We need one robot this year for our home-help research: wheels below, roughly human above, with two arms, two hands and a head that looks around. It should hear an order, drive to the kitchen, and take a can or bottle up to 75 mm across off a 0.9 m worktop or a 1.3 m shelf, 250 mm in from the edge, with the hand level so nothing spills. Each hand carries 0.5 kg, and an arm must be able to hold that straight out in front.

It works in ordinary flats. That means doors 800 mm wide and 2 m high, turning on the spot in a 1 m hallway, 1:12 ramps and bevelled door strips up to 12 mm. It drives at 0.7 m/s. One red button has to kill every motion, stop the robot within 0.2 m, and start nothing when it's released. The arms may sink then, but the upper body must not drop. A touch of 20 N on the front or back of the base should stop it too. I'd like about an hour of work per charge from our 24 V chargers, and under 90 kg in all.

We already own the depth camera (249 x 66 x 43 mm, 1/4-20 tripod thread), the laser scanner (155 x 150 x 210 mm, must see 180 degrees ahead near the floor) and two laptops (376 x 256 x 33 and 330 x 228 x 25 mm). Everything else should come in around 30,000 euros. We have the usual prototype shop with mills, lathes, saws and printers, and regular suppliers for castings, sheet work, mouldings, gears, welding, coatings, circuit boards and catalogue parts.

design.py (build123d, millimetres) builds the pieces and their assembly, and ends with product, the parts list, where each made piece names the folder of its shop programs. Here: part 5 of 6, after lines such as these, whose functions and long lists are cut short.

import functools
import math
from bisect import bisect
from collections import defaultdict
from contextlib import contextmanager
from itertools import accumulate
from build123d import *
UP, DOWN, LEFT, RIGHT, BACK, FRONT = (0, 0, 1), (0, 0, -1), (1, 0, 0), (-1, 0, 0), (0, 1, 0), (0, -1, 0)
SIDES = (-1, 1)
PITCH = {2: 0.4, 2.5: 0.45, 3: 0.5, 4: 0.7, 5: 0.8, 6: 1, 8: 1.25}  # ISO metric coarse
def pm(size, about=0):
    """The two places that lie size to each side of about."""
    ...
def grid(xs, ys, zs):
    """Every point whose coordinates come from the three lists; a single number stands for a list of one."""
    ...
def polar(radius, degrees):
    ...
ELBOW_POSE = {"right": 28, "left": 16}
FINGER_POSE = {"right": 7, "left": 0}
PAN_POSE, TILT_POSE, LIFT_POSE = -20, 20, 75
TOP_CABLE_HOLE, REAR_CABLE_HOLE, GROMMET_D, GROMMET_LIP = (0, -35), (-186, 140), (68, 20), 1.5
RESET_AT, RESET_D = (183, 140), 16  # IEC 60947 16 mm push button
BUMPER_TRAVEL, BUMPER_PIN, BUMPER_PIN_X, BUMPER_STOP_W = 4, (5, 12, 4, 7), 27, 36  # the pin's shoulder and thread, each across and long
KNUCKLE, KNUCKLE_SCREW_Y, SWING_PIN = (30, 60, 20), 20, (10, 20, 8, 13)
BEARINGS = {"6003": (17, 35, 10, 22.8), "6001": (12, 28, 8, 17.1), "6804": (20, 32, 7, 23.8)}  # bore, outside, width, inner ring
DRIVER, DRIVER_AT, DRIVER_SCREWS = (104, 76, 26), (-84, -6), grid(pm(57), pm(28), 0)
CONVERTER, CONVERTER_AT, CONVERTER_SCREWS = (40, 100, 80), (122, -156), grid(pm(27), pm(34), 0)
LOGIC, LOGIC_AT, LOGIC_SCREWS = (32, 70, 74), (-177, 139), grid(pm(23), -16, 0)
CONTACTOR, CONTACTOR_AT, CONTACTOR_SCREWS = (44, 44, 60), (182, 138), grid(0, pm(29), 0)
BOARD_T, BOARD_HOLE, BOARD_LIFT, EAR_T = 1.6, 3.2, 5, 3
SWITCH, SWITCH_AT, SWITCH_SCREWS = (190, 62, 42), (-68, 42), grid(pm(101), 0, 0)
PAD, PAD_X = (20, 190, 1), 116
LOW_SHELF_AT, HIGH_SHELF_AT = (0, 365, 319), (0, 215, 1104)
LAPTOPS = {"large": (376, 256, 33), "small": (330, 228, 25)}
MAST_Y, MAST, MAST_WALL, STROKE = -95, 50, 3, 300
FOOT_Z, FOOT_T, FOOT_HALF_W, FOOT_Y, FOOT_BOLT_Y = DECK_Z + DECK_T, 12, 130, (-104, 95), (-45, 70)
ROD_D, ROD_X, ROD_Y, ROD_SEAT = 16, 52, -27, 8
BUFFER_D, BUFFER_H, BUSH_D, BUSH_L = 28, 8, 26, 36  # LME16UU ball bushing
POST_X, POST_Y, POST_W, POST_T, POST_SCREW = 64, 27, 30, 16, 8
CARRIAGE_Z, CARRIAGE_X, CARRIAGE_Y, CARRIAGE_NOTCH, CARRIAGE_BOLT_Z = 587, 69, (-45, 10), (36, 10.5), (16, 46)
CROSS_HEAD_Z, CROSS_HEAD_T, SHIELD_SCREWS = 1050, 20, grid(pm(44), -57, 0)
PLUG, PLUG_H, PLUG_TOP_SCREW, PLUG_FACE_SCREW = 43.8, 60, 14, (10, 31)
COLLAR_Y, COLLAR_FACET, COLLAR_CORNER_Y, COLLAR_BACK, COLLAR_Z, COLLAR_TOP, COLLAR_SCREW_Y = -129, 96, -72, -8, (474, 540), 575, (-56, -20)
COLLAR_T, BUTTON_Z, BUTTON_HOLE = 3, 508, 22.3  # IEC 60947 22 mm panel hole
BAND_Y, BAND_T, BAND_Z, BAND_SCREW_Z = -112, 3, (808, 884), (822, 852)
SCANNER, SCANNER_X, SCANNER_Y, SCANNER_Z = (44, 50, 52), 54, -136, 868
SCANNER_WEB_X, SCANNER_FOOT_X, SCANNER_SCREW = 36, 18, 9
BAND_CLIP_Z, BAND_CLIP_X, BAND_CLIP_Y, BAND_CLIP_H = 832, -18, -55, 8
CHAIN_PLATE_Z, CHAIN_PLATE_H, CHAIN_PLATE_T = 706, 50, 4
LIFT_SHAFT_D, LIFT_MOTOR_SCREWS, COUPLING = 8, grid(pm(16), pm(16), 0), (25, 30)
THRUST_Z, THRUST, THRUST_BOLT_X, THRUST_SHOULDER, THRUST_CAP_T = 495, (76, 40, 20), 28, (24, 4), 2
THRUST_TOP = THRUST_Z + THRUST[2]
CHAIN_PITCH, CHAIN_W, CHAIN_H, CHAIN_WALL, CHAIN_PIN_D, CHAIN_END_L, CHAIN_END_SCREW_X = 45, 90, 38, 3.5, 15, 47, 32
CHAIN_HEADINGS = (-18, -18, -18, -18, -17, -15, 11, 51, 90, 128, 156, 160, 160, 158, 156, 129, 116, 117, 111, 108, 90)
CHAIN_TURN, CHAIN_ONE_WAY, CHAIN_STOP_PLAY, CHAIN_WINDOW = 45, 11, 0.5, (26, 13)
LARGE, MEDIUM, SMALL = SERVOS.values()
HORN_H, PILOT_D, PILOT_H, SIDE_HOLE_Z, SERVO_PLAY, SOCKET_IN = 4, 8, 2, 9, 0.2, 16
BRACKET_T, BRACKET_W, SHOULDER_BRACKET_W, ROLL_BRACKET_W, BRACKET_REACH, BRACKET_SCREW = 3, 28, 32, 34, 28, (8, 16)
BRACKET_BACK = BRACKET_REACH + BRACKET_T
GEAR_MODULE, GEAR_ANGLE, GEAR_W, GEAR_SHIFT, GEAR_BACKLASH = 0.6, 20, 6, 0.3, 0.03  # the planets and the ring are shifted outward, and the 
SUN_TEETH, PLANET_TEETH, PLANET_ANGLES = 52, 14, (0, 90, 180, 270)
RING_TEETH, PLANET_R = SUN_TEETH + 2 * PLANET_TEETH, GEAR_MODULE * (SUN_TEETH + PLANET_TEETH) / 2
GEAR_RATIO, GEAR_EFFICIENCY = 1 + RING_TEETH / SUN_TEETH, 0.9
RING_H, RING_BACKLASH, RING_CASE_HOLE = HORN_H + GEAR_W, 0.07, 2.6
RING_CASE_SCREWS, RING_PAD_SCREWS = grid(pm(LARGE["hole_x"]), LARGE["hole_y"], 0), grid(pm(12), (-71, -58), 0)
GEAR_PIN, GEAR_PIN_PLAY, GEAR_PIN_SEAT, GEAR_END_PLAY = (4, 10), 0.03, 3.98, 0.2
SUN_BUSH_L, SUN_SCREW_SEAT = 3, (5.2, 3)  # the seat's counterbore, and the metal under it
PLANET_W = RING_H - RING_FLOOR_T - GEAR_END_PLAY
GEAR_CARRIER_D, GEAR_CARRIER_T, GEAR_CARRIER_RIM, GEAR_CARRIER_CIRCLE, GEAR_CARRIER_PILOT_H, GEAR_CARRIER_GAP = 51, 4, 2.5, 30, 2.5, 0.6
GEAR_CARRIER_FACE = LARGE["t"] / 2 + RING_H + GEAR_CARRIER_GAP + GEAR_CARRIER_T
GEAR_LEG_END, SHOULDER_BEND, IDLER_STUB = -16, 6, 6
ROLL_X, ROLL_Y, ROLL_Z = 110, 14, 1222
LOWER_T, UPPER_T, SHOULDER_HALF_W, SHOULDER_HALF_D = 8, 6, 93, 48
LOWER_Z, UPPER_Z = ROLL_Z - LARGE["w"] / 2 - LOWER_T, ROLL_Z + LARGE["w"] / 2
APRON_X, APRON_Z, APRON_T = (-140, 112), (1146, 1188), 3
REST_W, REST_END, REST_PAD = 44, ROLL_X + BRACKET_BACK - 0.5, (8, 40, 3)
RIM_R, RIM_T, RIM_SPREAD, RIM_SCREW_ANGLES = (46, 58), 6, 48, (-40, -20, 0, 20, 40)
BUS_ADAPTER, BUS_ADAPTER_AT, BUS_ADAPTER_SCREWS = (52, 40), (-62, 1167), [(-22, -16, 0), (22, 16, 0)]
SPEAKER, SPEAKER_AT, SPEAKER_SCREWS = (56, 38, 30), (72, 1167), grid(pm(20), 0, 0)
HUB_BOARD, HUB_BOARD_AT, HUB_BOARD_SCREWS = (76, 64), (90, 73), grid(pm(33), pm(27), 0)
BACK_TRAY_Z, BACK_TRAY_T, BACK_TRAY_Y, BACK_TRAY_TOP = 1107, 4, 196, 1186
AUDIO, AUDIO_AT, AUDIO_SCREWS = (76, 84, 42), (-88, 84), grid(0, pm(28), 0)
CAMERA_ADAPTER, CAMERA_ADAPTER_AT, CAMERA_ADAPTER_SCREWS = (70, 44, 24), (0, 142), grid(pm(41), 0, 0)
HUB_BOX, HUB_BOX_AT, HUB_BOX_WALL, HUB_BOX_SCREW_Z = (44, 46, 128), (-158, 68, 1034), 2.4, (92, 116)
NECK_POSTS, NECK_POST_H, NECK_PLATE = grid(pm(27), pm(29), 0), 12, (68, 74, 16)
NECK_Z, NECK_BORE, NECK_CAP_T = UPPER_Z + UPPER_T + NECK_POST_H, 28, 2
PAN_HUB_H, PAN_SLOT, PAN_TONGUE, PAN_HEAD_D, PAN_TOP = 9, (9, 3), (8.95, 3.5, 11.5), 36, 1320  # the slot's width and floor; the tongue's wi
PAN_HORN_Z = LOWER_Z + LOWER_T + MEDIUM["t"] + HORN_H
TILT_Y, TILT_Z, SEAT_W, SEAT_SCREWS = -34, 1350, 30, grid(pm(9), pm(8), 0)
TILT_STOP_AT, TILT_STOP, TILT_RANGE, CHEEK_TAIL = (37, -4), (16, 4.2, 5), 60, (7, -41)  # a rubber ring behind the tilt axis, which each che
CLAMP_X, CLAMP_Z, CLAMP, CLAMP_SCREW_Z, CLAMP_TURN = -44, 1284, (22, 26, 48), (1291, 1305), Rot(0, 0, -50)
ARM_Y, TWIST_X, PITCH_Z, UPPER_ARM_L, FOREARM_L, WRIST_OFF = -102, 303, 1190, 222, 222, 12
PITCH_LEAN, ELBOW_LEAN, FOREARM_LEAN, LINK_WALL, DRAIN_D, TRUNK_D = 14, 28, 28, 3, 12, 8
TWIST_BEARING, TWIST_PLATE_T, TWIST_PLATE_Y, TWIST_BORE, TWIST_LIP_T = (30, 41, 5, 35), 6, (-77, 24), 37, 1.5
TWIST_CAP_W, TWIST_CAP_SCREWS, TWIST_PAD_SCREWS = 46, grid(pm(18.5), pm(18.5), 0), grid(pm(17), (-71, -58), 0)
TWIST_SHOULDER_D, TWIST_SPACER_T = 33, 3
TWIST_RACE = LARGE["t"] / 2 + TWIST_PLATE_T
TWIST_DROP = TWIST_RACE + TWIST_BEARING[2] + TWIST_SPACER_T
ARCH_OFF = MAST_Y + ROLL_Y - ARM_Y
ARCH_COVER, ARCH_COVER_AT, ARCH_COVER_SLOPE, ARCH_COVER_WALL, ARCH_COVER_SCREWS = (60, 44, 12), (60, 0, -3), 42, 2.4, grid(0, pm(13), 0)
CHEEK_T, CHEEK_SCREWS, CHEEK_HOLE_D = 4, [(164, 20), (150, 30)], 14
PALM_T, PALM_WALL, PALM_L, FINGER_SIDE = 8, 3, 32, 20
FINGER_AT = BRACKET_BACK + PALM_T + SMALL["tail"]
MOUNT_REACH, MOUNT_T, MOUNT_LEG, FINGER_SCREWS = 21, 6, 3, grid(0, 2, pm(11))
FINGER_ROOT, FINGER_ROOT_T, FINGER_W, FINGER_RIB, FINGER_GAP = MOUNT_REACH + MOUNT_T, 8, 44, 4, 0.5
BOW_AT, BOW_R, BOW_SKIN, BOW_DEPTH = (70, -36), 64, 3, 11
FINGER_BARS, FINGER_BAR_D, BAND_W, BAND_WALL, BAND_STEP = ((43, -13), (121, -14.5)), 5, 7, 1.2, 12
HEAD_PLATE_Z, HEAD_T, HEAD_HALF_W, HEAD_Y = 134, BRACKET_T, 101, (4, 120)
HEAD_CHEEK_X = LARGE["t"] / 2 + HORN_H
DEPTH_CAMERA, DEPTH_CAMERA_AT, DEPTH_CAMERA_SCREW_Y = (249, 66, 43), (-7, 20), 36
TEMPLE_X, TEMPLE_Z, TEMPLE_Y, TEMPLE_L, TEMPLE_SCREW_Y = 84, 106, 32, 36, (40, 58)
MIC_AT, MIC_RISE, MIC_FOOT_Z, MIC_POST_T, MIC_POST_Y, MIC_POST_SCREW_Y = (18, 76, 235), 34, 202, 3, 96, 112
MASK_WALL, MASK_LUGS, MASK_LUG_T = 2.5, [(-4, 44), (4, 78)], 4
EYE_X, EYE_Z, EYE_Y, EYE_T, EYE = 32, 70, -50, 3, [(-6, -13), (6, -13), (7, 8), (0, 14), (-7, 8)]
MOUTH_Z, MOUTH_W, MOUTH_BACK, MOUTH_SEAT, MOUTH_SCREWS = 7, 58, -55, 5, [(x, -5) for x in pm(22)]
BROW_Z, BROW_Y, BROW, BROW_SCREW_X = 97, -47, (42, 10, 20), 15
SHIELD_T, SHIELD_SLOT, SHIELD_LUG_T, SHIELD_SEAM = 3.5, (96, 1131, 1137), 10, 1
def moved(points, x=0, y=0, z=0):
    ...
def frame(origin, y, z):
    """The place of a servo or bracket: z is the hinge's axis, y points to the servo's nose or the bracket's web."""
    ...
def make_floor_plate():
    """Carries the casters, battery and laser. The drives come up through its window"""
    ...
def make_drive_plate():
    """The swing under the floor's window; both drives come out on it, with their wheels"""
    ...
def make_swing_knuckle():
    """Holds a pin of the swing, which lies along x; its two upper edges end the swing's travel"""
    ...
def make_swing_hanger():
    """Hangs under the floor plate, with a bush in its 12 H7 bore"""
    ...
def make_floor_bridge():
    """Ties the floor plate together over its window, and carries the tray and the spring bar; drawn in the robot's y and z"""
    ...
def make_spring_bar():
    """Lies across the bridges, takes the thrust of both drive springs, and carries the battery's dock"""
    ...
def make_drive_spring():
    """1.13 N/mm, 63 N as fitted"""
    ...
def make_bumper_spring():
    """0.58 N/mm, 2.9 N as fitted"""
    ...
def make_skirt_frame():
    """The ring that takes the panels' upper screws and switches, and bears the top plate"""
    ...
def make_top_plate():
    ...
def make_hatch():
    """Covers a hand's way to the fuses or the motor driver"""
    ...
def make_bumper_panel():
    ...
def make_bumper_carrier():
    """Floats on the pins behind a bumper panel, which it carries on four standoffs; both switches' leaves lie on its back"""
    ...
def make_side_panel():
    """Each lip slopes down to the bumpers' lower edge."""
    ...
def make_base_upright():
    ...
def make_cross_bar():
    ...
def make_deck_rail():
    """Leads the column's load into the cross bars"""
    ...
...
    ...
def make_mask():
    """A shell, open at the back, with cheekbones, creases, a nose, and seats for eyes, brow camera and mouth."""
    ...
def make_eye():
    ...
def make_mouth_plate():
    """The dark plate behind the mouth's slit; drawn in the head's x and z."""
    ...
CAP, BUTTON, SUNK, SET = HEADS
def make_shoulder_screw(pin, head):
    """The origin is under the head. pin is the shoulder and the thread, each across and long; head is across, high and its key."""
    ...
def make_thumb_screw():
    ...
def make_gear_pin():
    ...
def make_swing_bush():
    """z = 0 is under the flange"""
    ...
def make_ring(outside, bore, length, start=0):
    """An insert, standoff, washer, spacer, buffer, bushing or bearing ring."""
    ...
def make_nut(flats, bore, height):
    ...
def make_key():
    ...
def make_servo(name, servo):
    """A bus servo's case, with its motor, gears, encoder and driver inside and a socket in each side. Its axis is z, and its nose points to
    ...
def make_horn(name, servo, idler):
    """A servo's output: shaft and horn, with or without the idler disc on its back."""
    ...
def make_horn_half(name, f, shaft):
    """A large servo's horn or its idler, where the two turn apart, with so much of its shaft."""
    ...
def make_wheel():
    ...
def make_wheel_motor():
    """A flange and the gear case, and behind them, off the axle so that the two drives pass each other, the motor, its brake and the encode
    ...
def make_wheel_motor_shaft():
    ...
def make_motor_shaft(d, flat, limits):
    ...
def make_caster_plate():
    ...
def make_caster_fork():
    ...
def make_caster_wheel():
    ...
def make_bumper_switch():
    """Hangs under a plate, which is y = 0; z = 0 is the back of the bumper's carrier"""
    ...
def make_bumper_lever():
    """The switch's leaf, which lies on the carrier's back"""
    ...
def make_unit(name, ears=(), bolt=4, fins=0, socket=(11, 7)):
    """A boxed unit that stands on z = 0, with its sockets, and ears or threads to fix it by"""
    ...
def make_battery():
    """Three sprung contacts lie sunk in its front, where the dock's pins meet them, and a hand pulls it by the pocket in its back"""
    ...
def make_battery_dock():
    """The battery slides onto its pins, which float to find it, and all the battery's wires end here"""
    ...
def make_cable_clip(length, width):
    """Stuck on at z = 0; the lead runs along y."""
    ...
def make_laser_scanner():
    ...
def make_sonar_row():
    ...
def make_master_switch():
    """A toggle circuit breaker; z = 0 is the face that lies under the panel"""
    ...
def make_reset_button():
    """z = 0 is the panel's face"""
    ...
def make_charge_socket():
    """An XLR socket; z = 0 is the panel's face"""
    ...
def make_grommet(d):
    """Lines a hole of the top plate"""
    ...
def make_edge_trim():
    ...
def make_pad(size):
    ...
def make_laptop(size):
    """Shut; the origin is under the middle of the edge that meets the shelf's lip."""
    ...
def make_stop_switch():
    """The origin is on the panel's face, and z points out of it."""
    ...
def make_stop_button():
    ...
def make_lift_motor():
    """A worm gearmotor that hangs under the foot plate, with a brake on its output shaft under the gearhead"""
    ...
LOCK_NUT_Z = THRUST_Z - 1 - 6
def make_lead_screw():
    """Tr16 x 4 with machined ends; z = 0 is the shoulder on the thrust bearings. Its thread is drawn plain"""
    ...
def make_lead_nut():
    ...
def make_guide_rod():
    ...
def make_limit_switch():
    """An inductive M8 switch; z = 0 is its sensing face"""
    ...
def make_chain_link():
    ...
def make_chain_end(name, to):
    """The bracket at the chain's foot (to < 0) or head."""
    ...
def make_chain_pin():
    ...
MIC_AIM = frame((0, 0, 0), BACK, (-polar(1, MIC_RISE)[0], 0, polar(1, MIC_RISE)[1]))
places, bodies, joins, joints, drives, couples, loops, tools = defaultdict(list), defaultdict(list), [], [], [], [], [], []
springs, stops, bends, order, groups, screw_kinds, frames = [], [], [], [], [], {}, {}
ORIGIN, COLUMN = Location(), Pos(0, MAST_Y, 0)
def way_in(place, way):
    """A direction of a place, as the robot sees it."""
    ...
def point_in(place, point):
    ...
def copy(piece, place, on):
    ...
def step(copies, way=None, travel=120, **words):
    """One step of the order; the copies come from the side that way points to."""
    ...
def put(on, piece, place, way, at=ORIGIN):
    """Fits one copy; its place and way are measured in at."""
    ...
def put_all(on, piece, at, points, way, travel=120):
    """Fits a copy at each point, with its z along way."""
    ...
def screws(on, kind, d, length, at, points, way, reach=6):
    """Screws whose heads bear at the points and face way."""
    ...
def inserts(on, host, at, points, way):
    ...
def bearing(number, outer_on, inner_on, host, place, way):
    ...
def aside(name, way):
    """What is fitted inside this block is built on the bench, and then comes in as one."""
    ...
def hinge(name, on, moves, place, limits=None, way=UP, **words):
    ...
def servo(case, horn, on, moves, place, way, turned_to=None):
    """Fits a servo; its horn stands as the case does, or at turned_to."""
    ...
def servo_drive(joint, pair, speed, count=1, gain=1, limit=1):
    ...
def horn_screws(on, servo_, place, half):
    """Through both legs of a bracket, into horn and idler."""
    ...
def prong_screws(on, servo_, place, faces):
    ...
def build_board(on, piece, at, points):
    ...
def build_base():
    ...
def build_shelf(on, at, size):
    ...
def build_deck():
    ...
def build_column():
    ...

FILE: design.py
def build_shoulder_frame():
    roll = {}
    with aside("shoulder frame", UP):
        put("torso", "Mast plug", Pos(0, 0, TOP_PLUG_Z), UP, COLUMN)
        plate = put("torso", "Lower shoulder plate", Pos(0, 0, LOWER_Z), UP, COLUMN)
        joins.extend([pad, plate, "glue"] for pad in step([copy("Rest pad", COLUMN * Pos(x, ROLL_Y, LOWER_Z + LOWER_T), "torso") for x in pm(REST_END - REST_PAD[0] / 2)], UP, 10))
        screws("torso", SUNK, 5, 20, COLUMN, moved(PLUG_TOP_SCREWS, z=LOWER_Z + LOWER_T), UP)
        for side, s in zip(("right", "left"), SIDES):
            for f in SIDES:
                frames[f"{side} roll", f] = COLUMN * frame((s * ROLL_X, ROLL_Y + f * LARGE["t"] / 2, ROLL_Z), (s, 0, 0), (0, f, 0))
                roll[side] = servo("Large servo", "Large single horn", "torso", f"{side} shoulder", frames[f"{side} roll", f], BACK)
        frames["pan"] = seat = COLUMN * frame((0, 0, PAN_HORN_Z - horn_face(MEDIUM)), FRONT, UP)
        pan = servo("Medium servo", "Medium single horn", "torso", "neck", seat, UP, seat * Rot(0, 0, PAN_POSE))
        screws("torso", BUTTON, 2.5, 12, COLUMN, moved(ROLL_CASE_SCREWS + PAN_CASE_SCREWS, z=LOWER_Z), DOWN)
        step([copy("Shoulder spacer", COLUMN * Pos(0, y, LOWER_Z + LOWER_T), "torso") for y in SPACER_Y], UP)
        screws("torso", BUTTON, 4, 16, COLUMN, moved(SPACER_SCREWS, z=LOWER_Z), DOWN)
        put("torso", "Upper shoulder plate", Pos(0, 0, UPPER_Z), UP, COLUMN)
        screws("torso", BUTTON, 4, 16, COLUMN, moved(SPACER_SCREWS, z=UPPER_Z + UPPER_T), UP)
        screws("torso", BUTTON, 2.5, 10, COLUMN, moved(ROLL_CASE_SCREWS, z=UPPER_Z + UPPER_T), UP)
        put("torso", "Neck rim", Pos(0, 0, UPPER_Z + UPPER_T), UP, COLUMN)
        screws("torso", BUTTON, 4, 12, COLUMN, moved(RIM_SCREWS, z=UPPER_Z + UPPER_T + RIM_T), UP)
    for s in SIDES:
        screws("torso", BUTTON, 6, 16, COLUMN, grid(s * MAST / 2, 0, [TOP_PLUG_Z + z for z in CARRIAGE_BOLT_Z]), (s, 0, 0))
    plug_z = TOP_PLUG_Z + PLUG_FACE_SCREW[1]
    apron = COLUMN * Plane.XZ.offset(MAST / 2).location
    with aside("apron", FRONT):
        put("torso", "Apron", ORIGIN, UP, apron)
        put("torso", "Loudspeaker", Pos(*SPEAKER_AT, APRON_T), UP, apron)
        screws("torso", BUTTON, 3, 8, apron, moved(SPEAKER_SCREWS, *SPEAKER_AT), DOWN)
    screws("torso", BUTTON, 5, 16, apron, grid(pm(PLUG_FACE_SCREW[0]), plug_z, APRON_T), UP)
    build_board("torso", "Bus adapter", apron * Pos(*BUS_ADAPTER_AT, APRON_T), BUS_ADAPTER_SCREWS)
    with aside("back tray", BACK):
        put("torso", "Back tray", Pos(0, 0, BACK_TRAY_Z), UP, COLUMN)
        put("torso", "Audio interface", Pos(*AUDIO_AT, BACK_TRAY_Z), DOWN, COLUMN)
        tray = COLUMN * Pos(0, 0, BACK_TRAY_Z + BACK_TRAY_T)
        screws("torso", SUNK, 4, 10, tray, moved(AUDIO_SCREWS, *AUDIO_AT), UP)
        for x in pm(HUB_BOARD_AT[0]):
            build_board("torso", "Servo hub", tray * Pos(x, HUB_BOARD_AT[1], 0), HUB_BOARD_SCREWS)
        put("torso", "Camera adapter", Pos(*CAMERA_ADAPTER_AT, 0), UP, tray)
        screws("torso", BUTTON, 3, 6, tray, moved(CAMERA_ADAPTER_SCREWS, *CAMERA_ADAPTER_AT, EAR_T), UP)
        at = COLUMN * Pos(*HUB_BOX_AT)
        box = put("torso", "Hub box", ORIGIN, RIGHT, at)
        screws("torso", BUTTON, 4, 10, at, grid(HUB_BOX[0] / 2 - HUB_BOX_WALL, 0, HUB_BOX_SCREW_Z), RIGHT)
        joins.append([put("torso", "USB hub", Pos(-2, 0, HUB_BOX_WALL), UP, at), box, "rests"])
    screws("torso", BUTTON, 5, 16, COLUMN, grid(pm(PLUG_FACE_SCREW[0]), MAST / 2 + BACK_TRAY_T, plug_z), BACK)
    return roll, pan


def chain_place(k, heading):
    return Plane((0, *CHAIN_PIVOTS[k]), x_dir=(0, *polar(1, heading)), z_dir=LEFT).location


def build_chain():
    names = ["base", *(f"chain link {k + 1}" for k in range(len(CHAIN_HEADINGS))), "torso"]
    plate = COLUMN * frame((0, POST_Y + POST_W / 2, CHAIN_PLATE_Z), UP, BACK)
    with aside("cable chain", BACK):
        put("base", "Chain plate", ORIGIN, DOWN, plate)
        put("base", "Chain foot", ORIGIN, LEFT, chain_place(0, 0))
        screws("base", BUTTON, 4, 10, plate, grid(pm(CHAIN_END_SCREW_X), 0, 0), DOWN)
        for k, heading in enumerate((*CHAIN_HEADINGS, 90)):
            place, on = chain_place(k, heading), names[k + 1]
            put(on, "Chain head" if on == "torso" else "Chain link", ORIGIN, LEFT, place)
            for s in SIDES:
                put_all(on, "Chain pin", place, [(0, 0, s * CHAIN_W / 2)], (0, 0, s))
            if on == "torso":
                loops.append({"between": [names[k], on], "at": point_in(place, (0, 0, 0)), "axis": list(LEFT)})
            else:
                bent_by = heading - CHAIN_HEADINGS[max(k - 1, 0)]
                hinge(f"chain pivot {k + 1}", names[k], on, place, (-(CHAIN_STOP_PLAY if k < CHAIN_ONE_WAY else CHAIN_TURN) - bent_by, CHAIN_TURN - bent_by), limp=True)
    screws("base", BUTTON, 5, 12, plate, grid(pm(POST_X), pm(CHAIN_PLATE_H / 2 - 10), CHAIN_PLATE_T), UP)
    screws("torso", BUTTON, 4, 8, COLUMN, grid(pm(CHAIN_END_SCREW_X), CHAIN_TOP_Y, BACK_TRAY_Z + BACK_TRAY_T), UP)


def build_finger(side, which, s, hand_at):
    name, pose = f"{side} {which} finger", FINGER_POSE[side]
    at = hand_at * frame((FINGER_AT, 0, s * FINGER_SIDE), (0, 0, s), (0, -s, 0)) * Rot(0, 0, pose)
    slant = math.degrees(math.atan2(FINGER_BARS[1][1] - FINGER_BARS[0][1], FINGER_BARS[1][0] - FINGER_BARS[0][0]))
    with aside(name, way_in(at, LEFT)):
        finger = put(name, "Finger", ORIGIN, UP, at)
        inserts(name, finger, at, moved(FINGER_SCREWS, x=FINGER_ROOT), RIGHT)
        put(name, "Blue finger mount" if side == "right" else "Pale finger mount", ORIGIN, RIGHT, at)
        screws(name, BUTTON, 3, 8, at, moved(FINGER_SCREWS, x=MOUNT_REACH + 2), RIGHT)
        joins.append([put(name, "Blue finger tip" if side == "right" else "Pale finger tip", ORIGIN, LEFT, at), finger, "glue"])
        bands = step([copy("Grip band", at * Pos(*FINGER_BARS[0], z) * Rot(0, 0, slant), name) for z in (-BAND_STEP, 0, BAND_STEP)], in_place="tied")
        joins.extend([band, finger, "tie"] for band in bands)
    for f in SIDES:
        screws(name, CAP, 2, 6, at, horn_holes(SMALL, f * (horn_face(SMALL) + MOUNT_LEG))[:3], (0, 0, f))
    hinge(name, f"{side} hand", name, at, (-pose, 35 - pose))


# A raised arch stands beside the head: past 70 degrees of roll the controller first turns the head ahead and 20 degrees down.
HEAD_CLEAR = {"head pan": -PAN_POSE, "head tilt": -TILT_POSE - 20}


def build_twist_bearing(side, arch, seat):
    shoulder, twist, under = f"{side} shoulder", f"{side} twist bracket", LARGE["t"] / 2
    race, cap = seat * Pos(0, 0, TWIST_RACE), TWIST_RACE + TWIST_BEARING[2] + TWIST_LIP_T
    inserts(shoulder, arch, seat, moved(TWIST_PAD_SCREWS, z=under), UP)
    with aside(f"{side} twist bearing", way_in(seat, UP)):
        put(shoulder, "Twist cap", Pos(0, 0, cap) * Rot(180, 0, 0), UP, seat)
        step([copy("Twist bearing outer", race, shoulder), copy("Twist bearing inner", race, twist)], way_in(seat, DOWN))
        put(twist, "Twist hub", Pos(0, 0, horn_face(LARGE)), DOWN, seat)
        put(shoulder, "Twist plate", Pos(0, 0, under), DOWN, seat)
        screws(shoulder, SUNK, 3, 12, seat, moved(TWIST_CAP_SCREWS, z=cap), UP)
    screws(shoulder, BUTTON, 2.5, 10, race, TWIST_SCREWS[-1], UP)
    screws(shoulder, BUTTON, 3, 10, race, TWIST_PAD_SCREWS, UP)


SUN_PHASE = (180 - PITCH_LEAN * RING_TEETH) / SUN_TEETH  # from the shoulder bracket, so that its teeth and the ring's meet the planets'


def build_pitch_gear(side, arm, seat, bracket):
    """Fits the gear on the pitch servo; the shoulder bracket then holds its carrier."""
    twist, upper, sun_body, pitch = (f"{side} {name}" for name in ("twist bracket", "upper arm", "pitch sun", "shoulder pitch"))
    face, out, sun_at = LARGE["t"] / 2, way_in(seat, UP), bracket * Rot(0, 0, SUN_PHASE) * Pos(0, 0, horn_face(LARGE))
    inserts(upper, arm, seat, moved(RING_PAD_SCREWS, z=face), UP)
    housing = put(upper, "Pitch ring", Pos(0, 0, face), UP, seat)
    screws(upper, BUTTON, 2.5, 8, seat, moved(RING_CASE_SCREWS, z=face + HORN_H), UP)
    screws(upper, BUTTON, 3, 8, seat, moved(RING_PAD_SCREWS, z=face + HORN_H), UP)
    with aside(sun_body, out):
        sun = put(sun_body, "Pitch sun", ORIGIN, UP, sun_at)
        joins.append([put(sun_body, "Sun bush", Pos(0, 0, GEAR_W - SUN_BUSH_L), UP, sun_at), sun, "press"])
    screws(sun_body, BUTTON, 2.5, 6, sun_at, horn_holes(LARGE, SUN_SCREW_SEAT[1]), UP)
    hinge(sun_body, upper, sun_body, sun_at, way=DOWN)
    planets = []
    for k, (angle, pin) in enumerate(zip(PLANET_ANGLES, PLANET_PINS)):
        name, phase = f"{side} pitch planet {k + 1}", angle + (PITCH_LEAN - angle) * RING_TEETH / PLANET_TEETH
        at = bracket * Pos(*pin[:2], face + RING_H - PLANET_W) * Rot(0, 0, phase)
        planets.append(copy("Pitch planet", at, name))
        hinge(name, twist, name, at * Pos(0, 0, PLANET_W / 2), way=DOWN)
        couples.append({"follows": name, "drive": pitch, "ratio": RING_TEETH / PLANET_TEETH, "between": [planets[-1], housing]})
    step(planets, out)
    couples.append({"follows": sun_body, "drive": pitch, "ratio": -GEAR_RATIO, "between": [sun, planets[0]], "planet": True})
    with aside(f"{side} pitch carrier", out):
        carrier = put(twist, "Pitch carrier", Pos(0, 0, GEAR_CARRIER_FACE - GEAR_CARRIER_T), UP, bracket)
        pins = put_all(twist, "Gear pin", bracket, moved([(0, 0, GEAR_CARRIER_PILOT_H), *PLANET_PINS], z=GEAR_CARRIER_FACE - GEAR_PIN[1]), UP)
        joins.extend([pin, carrier, "press"] for pin in pins)


def build_arm(side, s, roll):
    shoulder, twist, upper, fore, hand = (f"{side} {link}" for link in ("shoulder", "twist bracket", "upper arm", "forearm", "hand"))
    arch_at = Pos(s * ROLL_X, ARM_Y, ROLL_Z) * Rot(0, 0, 90 - 90 * s)
    roll_at = COLUMN * frame((s * ROLL_X, ROLL_Y, ROLL_Z), (s, 0, 0), FRONT)
    upper_at = frame((s * TWIST_X, ARM_Y, PITCH_Z), BACK, LEFT)
    fore_at = upper_at * Pos(UPPER_ARM_L, 0, 0) * Rot(0, 0, -ELBOW_POSE[side])
    hand_at = fore_at * Pos(FOREARM_L, WRIST_OFF, 0)
    twist_seat, pitch_seat, elbow_seat, wrist_seat = arch_at * TWIST_SEAT, upper_at * PITCH_SEAT, upper_at * ELBOW_SEAT, fore_at * WRIST_SEAT
    pitch_bracket, elbow_bracket = upper_at * frame((0, 0, 0), RIGHT, UP), fore_at * ELBOW_BRACKET

    with aside(f"{side} arch", (s, 0, 0)):
        arch = put(shoulder, "Arch", ORIGIN, UP, arch_at)
        inserts(shoulder, arch, arch_at, ARCH_INSERTS, RIGHT)
        bracket = put(shoulder, "Roll bracket", ORIGIN, FRONT, roll_at)
        screws(shoulder, BUTTON, 3, 8, roll_at, web_screws(BRACKET_REACH, ARCH_OFF), FRONT)
        pair = servo("Large servo", "Large single horn", shoulder, twist, twist_seat, BACK)
        prong_screws(shoulder, LARGE, twist_seat, TWIST_SCREWS)
        build_twist_bearing(side, arch, twist_seat)
        cover_seat = arch_at * ARCH_COVER_SEAT
        inserts(shoulder, arch, cover_seat, ARCH_COVER_SCREWS, DOWN)
        put(shoulder, "Arch cover", ORIGIN, DOWN, cover_seat)
        screws(shoulder, BUTTON, 3, 16, cover_seat, moved(ARCH_COVER_SCREWS, z=-ARCH_COVER[2]), DOWN)
    horn_screws(shoulder, LARGE, roll_at, LARGE["t"] + HORN_H)
    hinge(f"{side} shoulder roll", "torso", shoulder, roll_at, (0, 90), (0, 0, s), after=HEAD_CLEAR)
    stops.append({"joint": f"{side} shoulder roll", "at": 0, "between": [bracket, f"Rest pad-{SIDES.index(s) + 1}"]})
    servo_drive(f"{side} shoulder roll", roll, 60, 2)  # two servos back to back, of which the drive names the rear one

    put(twist, "Twist spacer", Pos(0, 0, TWIST_DROP - TWIST_SPACER_T), UP, twist_seat)
    put(twist, "Shoulder bracket", ORIGIN, FRONT, pitch_bracket)
    screws(twist, BUTTON, 2.5, 16, twist_seat, horn_holes(LARGE, TWIST_DROP + BRACKET_T), UP)
    hinge(f"{side} arm twist", shoulder, twist, twist_seat, pm(90), (0, 0, s))
    servo_drive(f"{side} arm twist", pair, 90)

    with aside(f"{side} upper arm", DOWN):
        arm = put(upper, "Upper arm", ORIGIN, UP, upper_at)
        pitch = step([copy("Large servo", pitch_seat, upper), copy("Pitch horn", pitch_bracket * Rot(0, 0, SUN_PHASE), f"{side} pitch sun"), copy("Pitch idler", pitch_bracket, twist)], way_in(pitch_seat, BACK))[:2]
        elbow = servo("Large servo", "Large horn", upper, fore, elbow_seat, BACK, elbow_bracket)
        prong_screws(upper, LARGE, pitch_seat, IDLER_FACE)
        prong_screws(upper, LARGE, elbow_seat, BOTH_FACES)
        build_pitch_gear(side, arm, pitch_seat, pitch_bracket)
    screws(twist, BUTTON, 2.5, 6, pitch_bracket, horn_holes(LARGE, -horn_face(LARGE) - BRACKET_T), DOWN)
    screws(twist, BUTTON, 3, 6, pitch_bracket, moved(GEAR_CARRIER_SCREWS, z=GEAR_CARRIER_FACE + BRACKET_T), UP)
    hinge(f"{side} shoulder pitch", twist, upper, upper_at, (-30, 120), DOWN)
    servo_drive(f"{side} shoulder pitch", pitch, 60, gain=GEAR_RATIO * GEAR_EFFICIENCY, limit=0.7)  # the servo runs in its multi-turn mode, and its current limit spares the shoulder bracket

    with aside(f"{side} forearm", way_in(elbow_bracket, BACK)):
        forearm = put(fore, "Forearm", ORIGIN, UP, fore_at)
        inserts(fore, forearm, elbow_bracket, web_screws(BRACKET_BACK), FRONT)
        put(fore, "Elbow bracket", ORIGIN, FRONT, elbow_bracket)
        screws(fore, BUTTON, 3, 8, elbow_bracket, web_screws(BRACKET_REACH), FRONT)
        flank = MEDIUM["w"] / 2
        for f in SIDES:
            inserts(fore, forearm, fore_at, moved(CHEEK_SCREWS, z=f * flank), (0, 0, f))
            put(fore, "Wrist cheek", Pos(0, 0, f * flank - CHEEK_T * (f < 0)), (0, 0, f), fore_at)
            screws(fore, BUTTON, 3, 8, fore_at, moved(CHEEK_SCREWS, z=f * (flank + CHEEK_T)), (0, 0, f))
        wrist = servo("Medium servo", "Medium horn", fore, hand, wrist_seat, BACK)
        for f in SIDES:
            screws(fore, BUTTON, 2.5, 8, fore_at, moved(CHEEK_CASE_SCREWS, z=f * (flank + CHEEK_T)), (0, 0, f))
    horn_screws(fore, LARGE, elbow_bracket, horn_face(LARGE))
    hinge(f"{side} elbow", upper, fore, fore_at, (-ELBOW_POSE[side], 120 - ELBOW_POSE[side]), DOWN)
    servo_drive(f"{side} elbow", elbow, 90)

    palm_at = hand_at * Pos(BRACKET_BACK, 0, 0)
    fingers = list(zip(("outer", "inner") if s < 0 else ("inner", "outer"), SIDES))
    with aside(f"{side} palm", way_in(hand_at, LEFT)):
        palm = put(hand, "Palm", ORIGIN, UP, palm_at)
        inserts(hand, palm, palm_at, PALM_INSERTS, RIGHT)
        put(hand, "Black wrist bracket" if side == "right" else "Blue wrist bracket", ORIGIN, FRONT, wrist_seat)
        screws(hand, BUTTON, 3, 8, palm_at, moved(PALM_INSERTS, x=-BRACKET_T), RIGHT)
        for which, f in fingers:
            seat, name = hand_at * frame((FINGER_AT, 0, f * FINGER_SIDE), LEFT, (0, -f, 0)), f"{side} {which} finger"
            servo_drive(name, servo("Small servo", "Small horn", hand, name, seat, BACK, seat * Rot(0, 0, FINGER_POSE[side])), 60)
        for f in SIDES:
            screws(hand, BUTTON, 2.5, 6, palm_at, moved(PALM_SCREWS, y=f * (SMALL["t"] / 2 + SERVO_PLAY / 2 + PALM_WALL)), (0, f, 0))
    horn_screws(hand, MEDIUM, wrist_seat, horn_face(MEDIUM))
    hinge(f"{side} wrist", fore, hand, wrist_seat, pm(90), (0, 0, s))
    servo_drive(f"{side} wrist", wrist, 90)
    for which, f in fingers:
        build_finger(side, which, f, hand_at)
    tools.append({"on": palm, "at": point_in(hand_at, (FINGER_AT + BOW_AT[0], 0, 0)), "payload_kg": 0.5})
    frames.update({shoulder: arch_at, upper: upper_at, fore: fore_at, hand: hand_at})

def build_head(pan):
    neck = COLUMN * Rot(0, 0, PAN_POSE)
    horn = neck * Pos(0, 0, PAN_HORN_Z)
    put("neck", "Pan hub", ORIGIN, UP, horn)
    screws("neck", BUTTON, 2.5, 12, horn, horn_holes(MEDIUM, PAN_HUB_H), UP)
    put_all("torso", "Neck post", COLUMN, moved(NECK_POSTS, z=NECK_Z - NECK_POST_H), UP)
    with aside("neck bearings", UP):  # pressed together on the bench, with a sleeve under the inner rings
        plate = put("torso", "Neck plate", Pos(0, 0, NECK_Z), UP, COLUMN)
        inner = [bearing("6804", "torso", "neck", plate, horn * Pos(0, 0, PAN_JOURNAL + k * BEARINGS["6804"][2]), UP) for k in (0, 1)]
        put("torso", "Neck cap", Pos(0, 0, NECK_Z + NECK_PLATE[2]), UP, COLUMN)
        shaft = put("neck", "Pan shaft", ORIGIN, UP, horn)
        joins.extend([ring_, shaft, "press"] for ring_ in inner)
        put("neck", "Circlip", Pos(0, 0, PAN_JOURNAL), DOWN, horn)
    screws("torso", BUTTON, 4, 35, COLUMN, moved(NECK_POSTS, z=NECK_Z + NECK_PLATE[2] + NECK_CAP_T), UP)
    wall, rings = LARGE["t"] / 2, []
    with aside("tilt seat", UP):
        at = neck * Pos(0, 0, PAN_TOP)
        holder = put("neck", "Tilt seat", ORIGIN, UP, at)
        for s in SIDES:
            stud = at * Plane(moved([TILT_STUD], x=s * wall)[0], z_dir=(s, 0, 0)).location
            joins.append([step([copy("Stud", stud, "neck")], way_in(stud, DOWN), 14)[0], holder, "press"])
            rings.append(put("neck", "Tilt stop", Pos(0, 0, 2), UP, stud))
            put("neck", "Thin nut M4", Pos(0, 0, 2 + TILT_STOP[2]), UP, stud)
    screws("neck", BUTTON, 3, 8, neck, moved(SEAT_SCREWS, z=PAN_TOP + 2), UP)
    hinge("head pan", "torso", "neck", horn, pm(80, -PAN_POSE))
    servo_drive("head pan", pan, 60)

    seat = neck * frame((0, TILT_Y, TILT_Z), FRONT, LEFT)
    at = neck * Pos(0, TILT_Y, TILT_Z) * Rot(-TILT_POSE, 0, 0)
    tilt_horn = at * frame((0, 0, 0), UP, LEFT)
    tilt = servo("Large servo", "Large horn", "neck", "head", seat, BACK, tilt_horn)
    for s, piece in zip(SIDES, ("Right head cheek", "Left head cheek")):
        screws("neck", BUTTON, 2.5, 6, neck * Pos(s * (LARGE["t"] / 2 + 2), 0, PAN_TOP), TILT_CASE_SCREWS, (s, 0, 0))
        put("head", piece, Pos(s * HEAD_CHEEK_X, 0, 0), (s, 0, 0), at)
    horn_screws("head", LARGE, tilt_horn, HEAD_CHEEK_X)
    put("neck", "Cable clamp", Pos(0, 0, CLAMP_Z), RIGHT, neck * CLAMP_TURN)
    screws("neck", BUTTON, 3, 12, neck * CLAMP_TURN, grid(CLAMP_SEAT, 0, CLAMP_SCREW_Z), RIGHT, 50)
    hinge("head tilt", "neck", "head", at, pm(TILT_RANGE, -TILT_POSE), RIGHT)
    stops.extend({"joint": "head tilt", "at": end, "between": ["Right head cheek-1", rings[0]]} for end in pm(TILT_RANGE, -TILT_POSE))
    servo_drive("head tilt", tilt, 60)

    top = at * Pos(0, 0, HEAD_PLATE_Z + HEAD_T)
    with aside("sensor bar", way_in(at, UP)):
        put("head", "Head plate", Pos(0, 0, HEAD_PLATE_Z), UP, at)
        with aside("microphone", way_in(at, UP)):
            put("head", "Microphone post", Pos(MIC_AT[0], 0, 0), UP, top)
            step([copy("Microphone mount", at * Pos(*MIC_AT), "head"), copy("Microphone", at * Pos(*MIC_AT) * MIC_AIM, "head")], way_in(at, UP))
            screws("head", BUTTON, 4, 8, at, [(*MIC_AT[:2], MIC_FOOT_Z - MIC_POST_T)], DOWN)
        screws("head", BUTTON, 3, 6, top, moved(MIC_POST_SCREWS, z=MIC_POST_T), UP)
        for s in SIDES:
            put("head", "Temple camera", Pos(s * TEMPLE_X, 0, TEMPLE_Z), DOWN, at)
        ear = HEAD_HALF_W + HEAD_T
        put("head", "Heat sink", Pos(-ear, 0, TEMPLE_Z), RIGHT, at)
        screws("head", BUTTON, 3, 12, at, grid(-ear - 3, TEMPLE_SCREW_Y, TEMPLE_Z), RIGHT)
        screws("head", BUTTON, 3, 8, at, grid(ear, TEMPLE_SCREW_Y, TEMPLE_Z), LEFT)
    screws("head", SUNK, 3, 6, top, HEAD_SCREWS, UP)
    put("head", "Depth camera", ORIGIN, FRONT, top)
    put_all("head", "Camera screw", top, [(0, DEPTH_CAMERA_SCREW_Y, -HEAD_T)], DOWN, 16)
    with aside("face", way_in(at, FRONT)):
        mask = put("head", "Mask", ORIGIN, UP, at)
        for s in SIDES:
            joins.append([put("head", "Eye", Pos(s * EYE_X, EYE_Y, EYE_Z) * Plane.XZ.location, FRONT, at), mask, "glue"])
        put("head", "Brow camera", Pos(0, BROW_Y, BROW_Z), FRONT, at)
        screws("head", BUTTON, 2.5, 6, at, grid(pm(BROW_SCREW_X), BROW_Y + 3, BROW_Z), BACK)
        put("head", "Mouth plate", Plane.XZ.offset(-MOUTH_BACK - 3).location, BACK, at)
        screws("head", BUTTON, 2.5, 8, at, [(x, MOUTH_BACK - MOUTH_SEAT, z) for x, z in MOUTH_SCREWS], FRONT)
    for s in SIDES:
        screws("head", BUTTON, 3, 8, at, [(s * (HEAD_CHEEK_X + HEAD_T + MASK_LUG_T), y, z) for y, z in MASK_LUGS], (s, 0, 0), 100)
    frames.update({"neck": neck, "head": at})


def build_covers():
    put("torso", "Chest shield", ORIGIN, FRONT, COLUMN)
    screws("torso", BUTTON, 4, 20, COLUMN, moved(SHIELD_SCREWS, z=CROSS_HEAD_Z + CROSS_HEAD_T + SHIELD_LUG_T), UP)
    band = put("base", "Waist band", Pos(0, 0, BAND_Z[0]), FRONT, COLUMN)
    for piece, place in (("Front cable clip", frame((BAND_CLIP_X, BAND_Y, BAND_CLIP_Z), LEFT, FRONT)), ("Side cable clip", frame((-POST_FACE - BAND_T, BAND_CLIP_Y, BAND_CLIP_Z), BACK, RIGHT))):
        joins.append([put("base", piece, ORIGIN, UP, COLUMN * place), band, "glue"])
    for s in SIDES:
        screws("base", BUTTON, 5, 12, COLUMN, grid(s * (POST_FACE + BAND_T), POST_Y, BAND_SCREW_Z), (s, 0, 0))
    at = COLUMN * Pos(0, BAND_Y, SCANNER_Z)
    with aside("waist scanner", FRONT):
        put("base", "Waist scanner", Pos(SCANNER_X, SCANNER_Y, SCANNER_Z), FRONT, COLUMN)
        put("base", "Scanner bracket", ORIGIN, BACK, at)
        screws("base", BUTTON, 3, 8, COLUMN, grid(SCANNER_X, SCANNER_Y + BAND_T, pm(SCANNER_SCREW, SCANNER_Z)), BACK)
    screws("base", BUTTON, 3, 6, at, grid(SCANNER_FOOT_X, -BAND_T, pm(SCANNER_SCREW)), FRONT)
    with aside("collar", FRONT):
        put("base", "Collar", Pos(0, 0, FOOT_Z), UP, COLUMN)
        at = COLUMN * frame((0, COLLAR_Y, BUTTON_Z), UP, FRONT)
        step([copy("Stop switch", at, "base"), copy("Stop button", at, "base")], FRONT)
        put("base", "Stop switch nut", Pos(0, 0, -COLLAR_T - 5), DOWN, at)
    for s in SIDES:
        screws("base", BUTTON, 4, 10, COLUMN, grid(s * (FOOT_HALF_W + COLLAR_T), COLLAR_SCREW_Y, FOOT_Z + FOOT_T / 2), (s, 0, 0))


def build_robot():
    wheels = build_base()
    build_deck()
    build_column()
    roll, pan = build_shoulder_frame()
    build_chain()
    build_covers()
    for side, s in zip(("right", "left"), SIDES):
        build_arm(side, s, roll[side])
    build_head(pan)
    build_shelf("torso", HIGH_SHELF_AT, "small")
    return wheels


# ---- The pieces ----

SHEET, BAR, STEEL, MILD_STEEL, SPRING_STEEL = "aluminium 5052-H32", "aluminium 6061-T6", "steel C45", "mild steel S235", "spring steel"
HARD_BAR, GEAR_STEEL, STRONG_STEEL = "aluminium 7075-T6", "alloy steel 42CrMo4", "structural steel S355"
BARE, WHITE, BLACK = "aluminium", "#e6e6e8 paint", "black paint"
CREAM, PALE, BLUE = "#d6d2bc plastic", "#dcdad2 plastic", "#2a78c2 plastic"
BLACK_PLASTIC = "#1c1c1e plastic"


def made(make, material, finish):
    return make, {"folder": make.__name__.removeprefix("make_"), "material": material, "finish": finish}


def bought(make, name, finish=None, material=None, grams=None, **words):
    given = {"finish": finish, "material": material, "grams": grams}
    return make, {"bought": name, **{k: v for k, v in given.items() if v}, **words}


def thread(male, d, pitch, start, end):
    return {"male": male, "d": d, "pitch": pitch, "from": list(start), "to": list(end)}


def shoulder_screw(pin, head, name, grams):
    _, length, d, thread_l = pin
    return bought(functools.partial(make_shoulder_screw, pin, head), name, "blackened steel", "alloy steel 42CrMo4", grams, threads=[thread(True, d, PITCH[d], (0, 0, -length), (0, 0, -length - thread_l))])


LARGE_NAME = "bus servo MX-106 class, 14.8 V 6.3 A, 225:1, 10 N m stall, absolute encoder"
MEDIUM_NAME = "bus servo MX-64 class, 14.8 V 5.2 A, 200:1, 7.3 N m stall, absolute encoder"
SMALL_NAME = "bus servo MX-28 class, 14.8 V 1.7 A, 193:1, 3.1 N m stall, absolute encoder"
WHEEL_MOTOR_NAME = "DC motor 24 V 150 W with 24:1 offset gearhead, keyed shaft, encoder and power-off brake (24 V 0.3 A, 0.25 N m), 180 rpm, 6 N m"
LIFT_MOTOR_NAME = "DC motor 24 V 60 W with 10:1 worm gearhead, encoder and power-off brake on the output shaft (24 V 0.3 A, 0.25 N m), 450 rpm, 0.9 N m"
SCREW_NAME = "lead screw Tr16x4 with machined ends and bronze nut"
CASTER_NAME = "low swivel caster 50 mm, 62 high, 70 kg"
BUMPER_SWITCH_NAME = "microswitch with leaf lever, 20 x 6.4 x 10, 1 NC, 30 V 0.1 A"
TWIST_BEARING_NAME = "crossed roller bearing 30 x 41 x 5, static moment 50 N m"
CHAIN_NAME = "cable chain 32 x 75 inside, 45 mm pitch, half of its links one-way with back stops, with end brackets"
STOP_NAME = "emergency stop button 22 mm, short body, latching, 2 NC, 24 V 3 A"
MIC_NAME = "shotgun microphone with foam windscreen and shock mount"

PIECES = {
    "Floor plate": made(make_floor_plate, BAR, BARE),
    "Drive plate": made(make_drive_plate, BAR, BARE),
    "Swing knuckle": made(make_swing_knuckle, BAR, BARE),
    "Swing hanger": made(make_swing_hanger, BAR, BARE),
    "Floor bridge": made(make_floor_bridge, BAR, BARE),
    "Drive spring": made(make_drive_spring, SPRING_STEEL, "steel"),
    "Spring seat": made(make_spring_seat, BAR, BARE),
    "Spring plunger": made(make_spring_plunger, BAR, BARE),
    "Spring bar": made(make_spring_bar, BAR, BARE),
    "Bumper spring": made(make_bumper_spring, SPRING_STEEL, "steel"),
    "Skirt frame": made(make_skirt_frame, BAR, BARE),
    "Top plate": made(make_top_plate, SHEET, WHITE),
    "Hatch": made(make_hatch, SHEET, WHITE),
    "Bumper panel": made(make_bumper_panel, SHEET, WHITE),
    "Bumper carrier": made(make_bumper_carrier, SHEET, BARE),
    "Side panel": made(make_side_panel, SHEET, WHITE),
    "Base upright": made(make_base_upright, BAR, WHITE),
    "Cross bar": made(make_cross_bar, BAR, BARE),
    "Deck rail": made(make_deck_rail, BAR, BARE),
    "Stiffener": made(make_stiffener, BAR, "#6e6e74 paint"),
    "Deck": made(make_deck, SHEET, BARE),
    "Hood band": made(make_hood_band, SHEET, WHITE),
    "Hood lug": made(make_hood_lug, BAR, BARE),
    "Hood top": made(make_hood_top, SHEET, BLACK),
    "Laser bracket": made(make_laser_bracket, SHEET, BARE),
    "Battery strap": made(make_battery_strap, SHEET, BARE),
    "Battery stop": made(make_battery_stop, BAR, BARE),
    "Electronics tray": made(make_electronics_tray, SHEET, BARE),
    "Power board": made(make_power_board, "FR4", "green"),
    "Drive housing": made(make_drive_housing, BAR, BARE),
    "Bearing retainer": made(make_bearing_retainer, SHEET, BARE),
    "Axle": made(make_axle, STEEL, "steel"),
    "Bearing spacer": made(make_bearing_spacer, BAR, BARE),
    "Wheel spacer": made(make_wheel_spacer, BAR, BARE),
    "Top plate post": made(make_top_plate_post, BAR, BARE),
    "Laptop shelf": made(make_laptop_shelf, SHEET, BLACK),
    "Large laptop tab": made(make_large_laptop_tab, SHEET, BLACK),
    "Small laptop tab": made(make_small_laptop_tab, SHEET, BLACK),
    "Shelf arm": made(make_shelf_arm, SHEET, BARE),
    "Foot plate": made(make_foot_plate, BAR, BARE),
    "Rod foot": made(make_rod_foot, BAR, BARE),
    "Column post": made(make_column_post, BAR, WHITE),
    "Left gusset": made(make_left_gusset, SHEET, WHITE),
    "Right gusset": made(make_right_gusset, SHEET, WHITE),
    "Collar": made(make_collar, SHEET, WHITE),
    "Waist band": made(make_waist_band, SHEET, BARE),
    "Scanner bracket": made(make_scanner_bracket, SHEET, BARE),
    "Chain plate": made(make_chain_plate, SHEET, WHITE),
    "Top block": made(make_top_block, "acetal (POM)", "white plastic"),
    "Post cap": made(make_post_cap, BAR, BARE),
    "Carriage": made(make_carriage, BAR, BARE),
    "Switch flag": made(make_switch_flag, MILD_STEEL, "zinc steel"),
    "Mast": made(make_mast, BAR, BARE),
    "Mast plug": made(make_mast_plug, BAR, BARE),
    "Tie rod": made(make_tie_rod, BAR, BARE),
    "Cross head": made(make_cross_head, BAR, BARE),
    "Thrust block": made(make_thrust_block, BAR, BARE),
    "Thrust cap": made(make_thrust_cap, SHEET, BARE),
    "Thrust post": made(make_thrust_post, BAR, BARE),
    "Nut spacer": made(make_nut_spacer, STEEL, "steel"),
    "Drive cover": made(make_drive_cover, "PA12", "#e2dcc8 plastic"),
    "Push tube": made(make_push_tube, BAR, WHITE),
    "Tube cuff": made(make_tube_cuff, "acetal (POM)", "white plastic"),
    "Tube plug": made(make_tube_plug, BAR, BARE),
    "Guide bush": made(make_guide_bush, "acetal (POM)", "white plastic"),
    "Chest shield": made(make_chest_shield, "PA12", "#e6e6e8 plastic"),
    "Lower shoulder plate": made(make_lower_shoulder_plate, BAR, BARE),
    "Upper shoulder plate": made(make_upper_shoulder_plate, BAR, BARE),
    "Neck rim": made(make_neck_rim, BAR, BARE),
    "Shoulder spacer": made(make_shoulder_spacer, BAR, WHITE),
    "Apron": made(make_apron, SHEET, BARE),
    "Servo hub": made(make_servo_hub, "FR4", "green"),
    "Back tray": made(make_back_tray, SHEET, BLACK),
    "Hub box": made(make_hub_box, "PA12", "#e6e6e8 plastic"),
    "Roll bracket": made(make_roll_bracket, MILD_STEEL, BLACK),
    "Shoulder bracket": made(make_shoulder_bracket, STRONG_STEEL, BLACK),
    "Elbow bracket": made(make_elbow_bracket, SHEET, BLACK),
    "Black wrist bracket": made(make_wrist_bracket, SHEET, BLACK),
    "Blue wrist bracket": made(make_wrist_bracket, SHEET, "#2a78c2 paint"),
    "Arch": made(make_arch, "PA12", CREAM),
    "Arch cover": made(make_arch_cover, "PA12", "#86888c plastic"),
    "Twist plate": made(make_twist_plate, BAR, BLACK),
    "Twist cap": made(make_twist_cap, BAR, BLACK),
    "Twist hub": made(make_twist_hub, BAR, BARE),
    "Twist spacer": made(make_twist_spacer, BAR, BARE),
    "Pitch ring": made(make_pitch_ring, HARD_BAR, "black anodised"),
    "Pitch sun": made(make_pitch_sun, GEAR_STEEL, "steel"),
    "Pitch planet": made(make_pitch_planet, GEAR_STEEL, "steel"),
    "Pitch carrier": made(make_pitch_carrier, STEEL, "blackened steel"),
    "Upper arm": made(make_upper_arm, "PA12", CREAM),
    "Forearm": made(make_forearm, "PA12", CREAM),
    "Wrist cheek": made(make_wrist_cheek, "ABS", BLUE),
    "Palm": made(make_palm, "ABS", BLACK_PLASTIC),
    "Blue finger mount": made(make_finger_mount, "PA12", BLUE),
    "Pale finger mount": made(make_finger_mount, "PA12", PALE),
    "Finger": made(make_finger, "PA12", PALE),
    "Blue finger tip": made(make_finger_tip, "PA12", BLUE),
    "Pale finger tip": made(make_finger_tip, "PA12", PALE),
    "Neck plate": made(make_neck_plate, BAR, BARE),
    "Neck cap": made(make_neck_cap, SHEET, BARE),
    "Neck post": made(make_neck_post, BAR, BARE),
    "Pan hub": made(make_pan_hub, BAR, BARE),
    "Pan shaft": made(make_pan_shaft, BAR, BARE),
    "Cable clamp": made(make_cable_clamp, "PA12", "#d9a010 plastic"),
    "Tilt seat": made(make_tilt_seat, SHEET, BARE),
    "Left head cheek": made(make_left_head_cheek, SHEET, WHITE),
    "Right head cheek": made(make_right_head_cheek, SHEET, WHITE),
    "Head plate": made(make_head_plate, SHEET, WHITE),
    "Microphone post": made(make_microphone_post, SHEET, BLACK),
    "Mask": made(make_mask, "PA12", "#ececf0 plastic"),
    "Eye": made(make_eye, "acrylic", "#2b3f9e plastic"),
    "Mouth plate": made(make_mouth_plate, SHEET, BLACK),
    "Large servo": bought(lambda: make_servo("Large servo", LARGE), LARGE_NAME, BLACK_PLASTIC, "PA6-GF30", 141),
    "Large horn": bought(lambda: make_horn("Large horn", LARGE, True), LARGE_NAME, "#77746c paint", BAR, 16),
    "Large single horn": bought(lambda: make_horn("Large single horn", LARGE, False), LARGE_NAME, "#77746c paint", BAR, 12),
    "Pitch horn": bought(lambda: make_horn_half("Pitch horn", 1, LARGE["t"] - IDLER_STUB - 1), LARGE_NAME, "#77746c paint", BAR, 12),
    "Pitch idler": bought(lambda: make_horn_half("Pitch idler", -1, IDLER_STUB), LARGE_NAME, "#77746c paint", BAR, 4),
    "Gear pin": bought(make_gear_pin, "dowel pin ISO 8734, 4 m6 x 10, hardened and ground", "steel", "bearing steel 100Cr6", 1),
    "Sun bush": bought(lambda: make_ring(PILOT_D, GEAR_PIN[0] + GEAR_PIN_PLAY, SUN_BUSH_L), "plain bush 4 x 8 x 3, oiled sintered bronze", "phosphor bronze", "sintered bronze", 0.8),
    "Medium servo": bought(lambda: make_servo("Medium servo", MEDIUM), MEDIUM_NAME, BLACK_PLASTIC, "PA6-GF30", 115),
    "Medium horn": bought(lambda: make_horn("Medium horn", MEDIUM, True), MEDIUM_NAME, "#77746c paint", BAR, 15),
    "Medium single horn": bought(lambda: make_horn("Medium single horn", MEDIUM, False), MEDIUM_NAME, "#77746c paint", BAR, 11),
    "Small servo": bought(lambda: make_servo("Small servo", SMALL), SMALL_NAME, BLACK_PLASTIC, "PA6-GF30", 65),
    "Small horn": bought(lambda: make_horn("Small horn", SMALL, True), SMALL_NAME, "#77746c paint", BAR, 10),
    "Wheel": bought(make_wheel, "foam-filled wheel 190 x 44, 17 mm keyed bore", "black rubber", BAR, 1300),
    "Wheel motor": bought(make_wheel_motor, WHEEL_MOTOR_NAME, "steel", STEEL, 1700),
    "Wheel motor shaft": bought(make_wheel_motor_shaft, WHEEL_MOTOR_NAME, "steel", STEEL, 28),
    "Swing pin": shoulder_screw(SWING_PIN, (16, 7, 5), "shoulder screw ISO 7379, 10 x 20, M8", 26),
    "Swing bush": bought(make_swing_bush, "flanged plain bush 10 x 12 x 17", "#55585e plastic", "PA6-GF30", 1),
    "Bumper pin": shoulder_screw(BUMPER_PIN, (9, 2.4, 2.5), "low-head shoulder screw 5 x 12, M4", 3.5),
    "Bumper switch": bought(make_bumper_switch, BUMPER_SWITCH_NAME, BLACK_PLASTIC, "PBT-GF30", 1.6),
    "Bumper lever": bought(make_bumper_lever, BUMPER_SWITCH_NAME, "steel", "stainless spring steel 301", 0.2, flexible=True),
    "Key": bought(make_key, "parallel key DIN 6885 A 5x5x25", "steel", STEEL, 5),
    "Axle washer": bought(lambda: make_ring(25, 6.4, 2), "washer 6.4 x 25 x 2", "zinc steel", MILD_STEEL, 7),
    "Caster plate": bought(make_caster_plate, CASTER_NAME, "zinc steel", MILD_STEEL, 100),
    "Caster fork": bought(make_caster_fork, CASTER_NAME, "zinc steel", MILD_STEEL, 60),
    "Caster wheel": bought(make_caster_wheel, CASTER_NAME, "grey plastic", "PA6", 45),
    "Battery": bought(make_battery, "sealed lead battery pack 24 V 22 Ah, with sunk blind-mate contacts, a 125 A fuse and a 7.5 A fuse for its charge contact", "#3a3a3c plastic", "ABS", 12800),
    "Battery dock": bought(make_battery_dock, "blind-mate drawer connector with floating pins, two of 8 mm for 125 A and one of 3.6 mm for 15 A, 60 V", BLACK_PLASTIC, "PBT-GF30", 95),
    "Thumb screw": bought(make_thumb_screw, "knurled thumb screw DIN 464 M5x12", "zinc steel", MILD_STEEL, 16, threads=[thread(True, 5, PITCH[5], (0, 0, 0), (0, 0, -12))]),
    "Master switch": bought(make_master_switch, "toggle circuit breaker 100 A, 80 V DC, one pole", BLACK_PLASTIC, "PBT-GF30", 110),
    "Contactor": bought(lambda: make_unit("Contactor", CONTACTOR_SCREWS, socket=(12, 12)), "sealed DC contactor 100 A, coil 24 V 0.25 A with suppressor, one NC mirror contact and one NO auxiliary contact", BLACK_PLASTIC, "PBT-GF30", 200),
    "Reset button": bought(make_reset_button, "push button 16 mm, 1 NO, 24 V 2 A", "#27488e plastic", "PA6", 12, threads=[thread(True, RESET_D, 1, (0, 0, 0), (0, 0, -12))]),
    "Reset nut": bought(lambda: make_nut(19, RESET_D, 3), "panel nut M16x1", "steel", "brass C360", 3, threads=[thread(False, RESET_D, 1, (0, 0, 0), (0, 0, 3))]),
    "Charge socket": bought(make_charge_socket, "XLR panel socket, 3 poles, 16 A, D size", "steel", "zinc", 25),
    "Base computer": bought(lambda: make_unit("Base computer"), "embedded computer 12 V 25 W, with digital inputs and a six-axis tilt sensor", "#55585e paint", BAR, 900),

    "Motor driver": bought(lambda: make_unit("Motor driver", DRIVER_SCREWS, 3, 11, (12, 11)), "three-channel DC motor driver 24 V 3 x 10 A, 20 A peak, with current limits, speed ramps, three brake outputs, and encoder, limit, bumper and enable inputs", BLACK, BAR, 330),
    "Servo converter": bought(lambda: make_unit("Servo converter", CONVERTER_SCREWS, fins=5, socket=(16, 13)), "DC converter 24 V to 14.8 V 50 A, with current limit, soft start and a 24 V enable input", BARE, BAR, 520),
    "Logic converter": bought(lambda: make_unit("Logic converter", LOGIC_SCREWS, socket=(9, 9)), "DC converter 24 V to 12 V 10 A and 19 V 7 A, each outlet fused", BARE, BAR, 300),
    "Laser scanner": bought(make_laser_scanner, "laser scanner 180 degrees, 24 V 20 W", "#27406e paint", BAR, 4500),
    "Sonar row": bought(make_sonar_row, "sonar range sensor with 8 transducers, 12 V 0.5 W", BLACK_PLASTIC, "ABS", 280),
    "Edge trim": bought(make_edge_trim, "clip-on edge trim for 2 mm sheet, 88 long", "#33343c plastic", "PVC", 4),
    **{f"Grommet {d}": bought(functools.partial(make_grommet, d), f"cable grommet for a {d} mm hole in 4 mm sheet", "black rubber", "rubber NBR") for d in GROMMET_D},
    "Shelf pad": bought(lambda: make_pad(PAD), "self-adhesive non-slip rubber strip 20 x 190 x 1", "black rubber", "rubber NBR"),
    "Rest pad": bought(lambda: make_pad(REST_PAD), "self-adhesive rubber pad 8 x 40 x 3", "black rubber", "rubber NBR"),
    "Front cable clip": bought(lambda: make_cable_clip(12, 20), "self-adhesive cable clip 12 x 20", "#9a9aa6 plastic", "PA6", 1),
    "Side cable clip": bought(lambda: make_cable_clip(44, 10), "self-adhesive cable clip 44 x 10", "#c2d6b4 plastic", "PA6", 1.2),
    "Board spacer": bought(lambda: make_ring(6, 3.2, BOARD_LIFT), "nylon spacer 3.2 x 6 x 5", "white plastic", "PA6", 0.2),
    "Network switch": bought(lambda: make_unit("Network switch", SWITCH_SCREWS, socket=(12, 10)), "network switch 4 ports, 12 V 5 W", BLACK, "steel DC01", 450),
    "Large laptop": bought(lambda: make_laptop(LAPTOPS["large"]), "laptop computer 15.6 inch, 19 V", "#5e5556 paint", "ABS", 2800),
    "Small laptop": bought(lambda: make_laptop(LAPTOPS["small"]), "laptop computer 13.3 inch, 19 V", "#24211f paint", "ABS", 1700),
    "Stop switch": bought(make_stop_switch, STOP_NAME, BLACK_PLASTIC, "PA6", 22, threads=[thread(True, 22, 1, (0, 0, 0), (0, 0, -12))]),
    "Stop button": bought(make_stop_button, STOP_NAME, "#c0202a plastic", "PA6", 10),
    "Stop switch nut": bought(lambda: make_nut(27, 22, 5), "panel nut M22x1", BLACK_PLASTIC, "PA6", 2, threads=[thread(False, 22, 1, (0, 0, 0), (0, 0, 5))]),
    "Lift motor": bought(make_lift_motor, LIFT_MOTOR_NAME, "steel", STEEL, 870),
    "Lift motor shaft": bought(lambda: make_motor_shaft(LIFT_SHAFT_D, 3.5, (-12, FOOT_T + 16)), LIFT_MOTOR_NAME, "steel", STEEL, 16),
    "Coupling": bought(lambda: make_ring(COUPLING[0], LIFT_SHAFT_D, COUPLING[1]), "clamp coupling 25 x 30, bores 8 and 8, 3 N m", BARE, BAR, 32),
    "Lead screw": bought(make_lead_screw, SCREW_NAME, "blackened steel", STEEL, 520, threads=[thread(True, 12, 1, (0, 0, LOCK_NUT_Z - 3 - THRUST_TOP), (0, 0, THRUST_Z + 2 - THRUST_TOP))]),
    "Lead nut": bought(make_lead_nut, SCREW_NAME, "phosphor bronze", "phosphor bronze", 220),
    "Lock nut": bought(lambda: make_nut(18, 12, 6), "ISO4035 M12x1"),
    "Guide washer": bought(lambda: make_ring(15, 5.3, 1.2), "washer ISO 7093 M5", "zinc steel", MILD_STEEL, 1.5),
    "Guide rod": bought(make_guide_rod, "guide shaft 16 h6 x 456, hardened and ground, one end tapped M6", "chrome", "hardened shaft steel", 715),
    "Ball bushing": bought(lambda: make_ring(BUSH_D, ROD_D + 0.04, BUSH_L), "linear ball bushing LME16UU", "steel", "bearing steel 100Cr6", 60),
    "Buffer": bought(lambda: make_ring(BUFFER_D, ROD_D - 0.5, BUFFER_H), "rubber buffer ring 15.5 x 28 x 8", "black rubber", "rubber NBR", 4),
    "Limit switch": bought(make_limit_switch, "inductive limit switch M8x1, flush, 2 mm on steel, 24 V", "steel", "stainless steel 303", 15, threads=[thread(True, 8, 1, (0, 0, 38), (0, 0, 0))]),
    "Switch nut": bought(lambda: make_nut(13, 8, 4), "ISO4035 M8x1"),
    "Chain link": bought(make_chain_link, CHAIN_NAME, BLACK_PLASTIC, "PA6-GF30", 28),
    "Chain foot": bought(lambda: make_chain_end("Chain foot", -CHAIN_END_L), CHAIN_NAME, "#e6e6e8 plastic", "PA6-GF30", 32),
    "Chain head": bought(lambda: make_chain_end("Chain head", BACK_TRAY_Z - CHAIN_PIVOTS[-1][1]), CHAIN_NAME, BLACK_PLASTIC, "PA6-GF30", 32),
    "Chain pin": bought(make_chain_pin, CHAIN_NAME, "#d9a010 plastic", "PA6", 1),
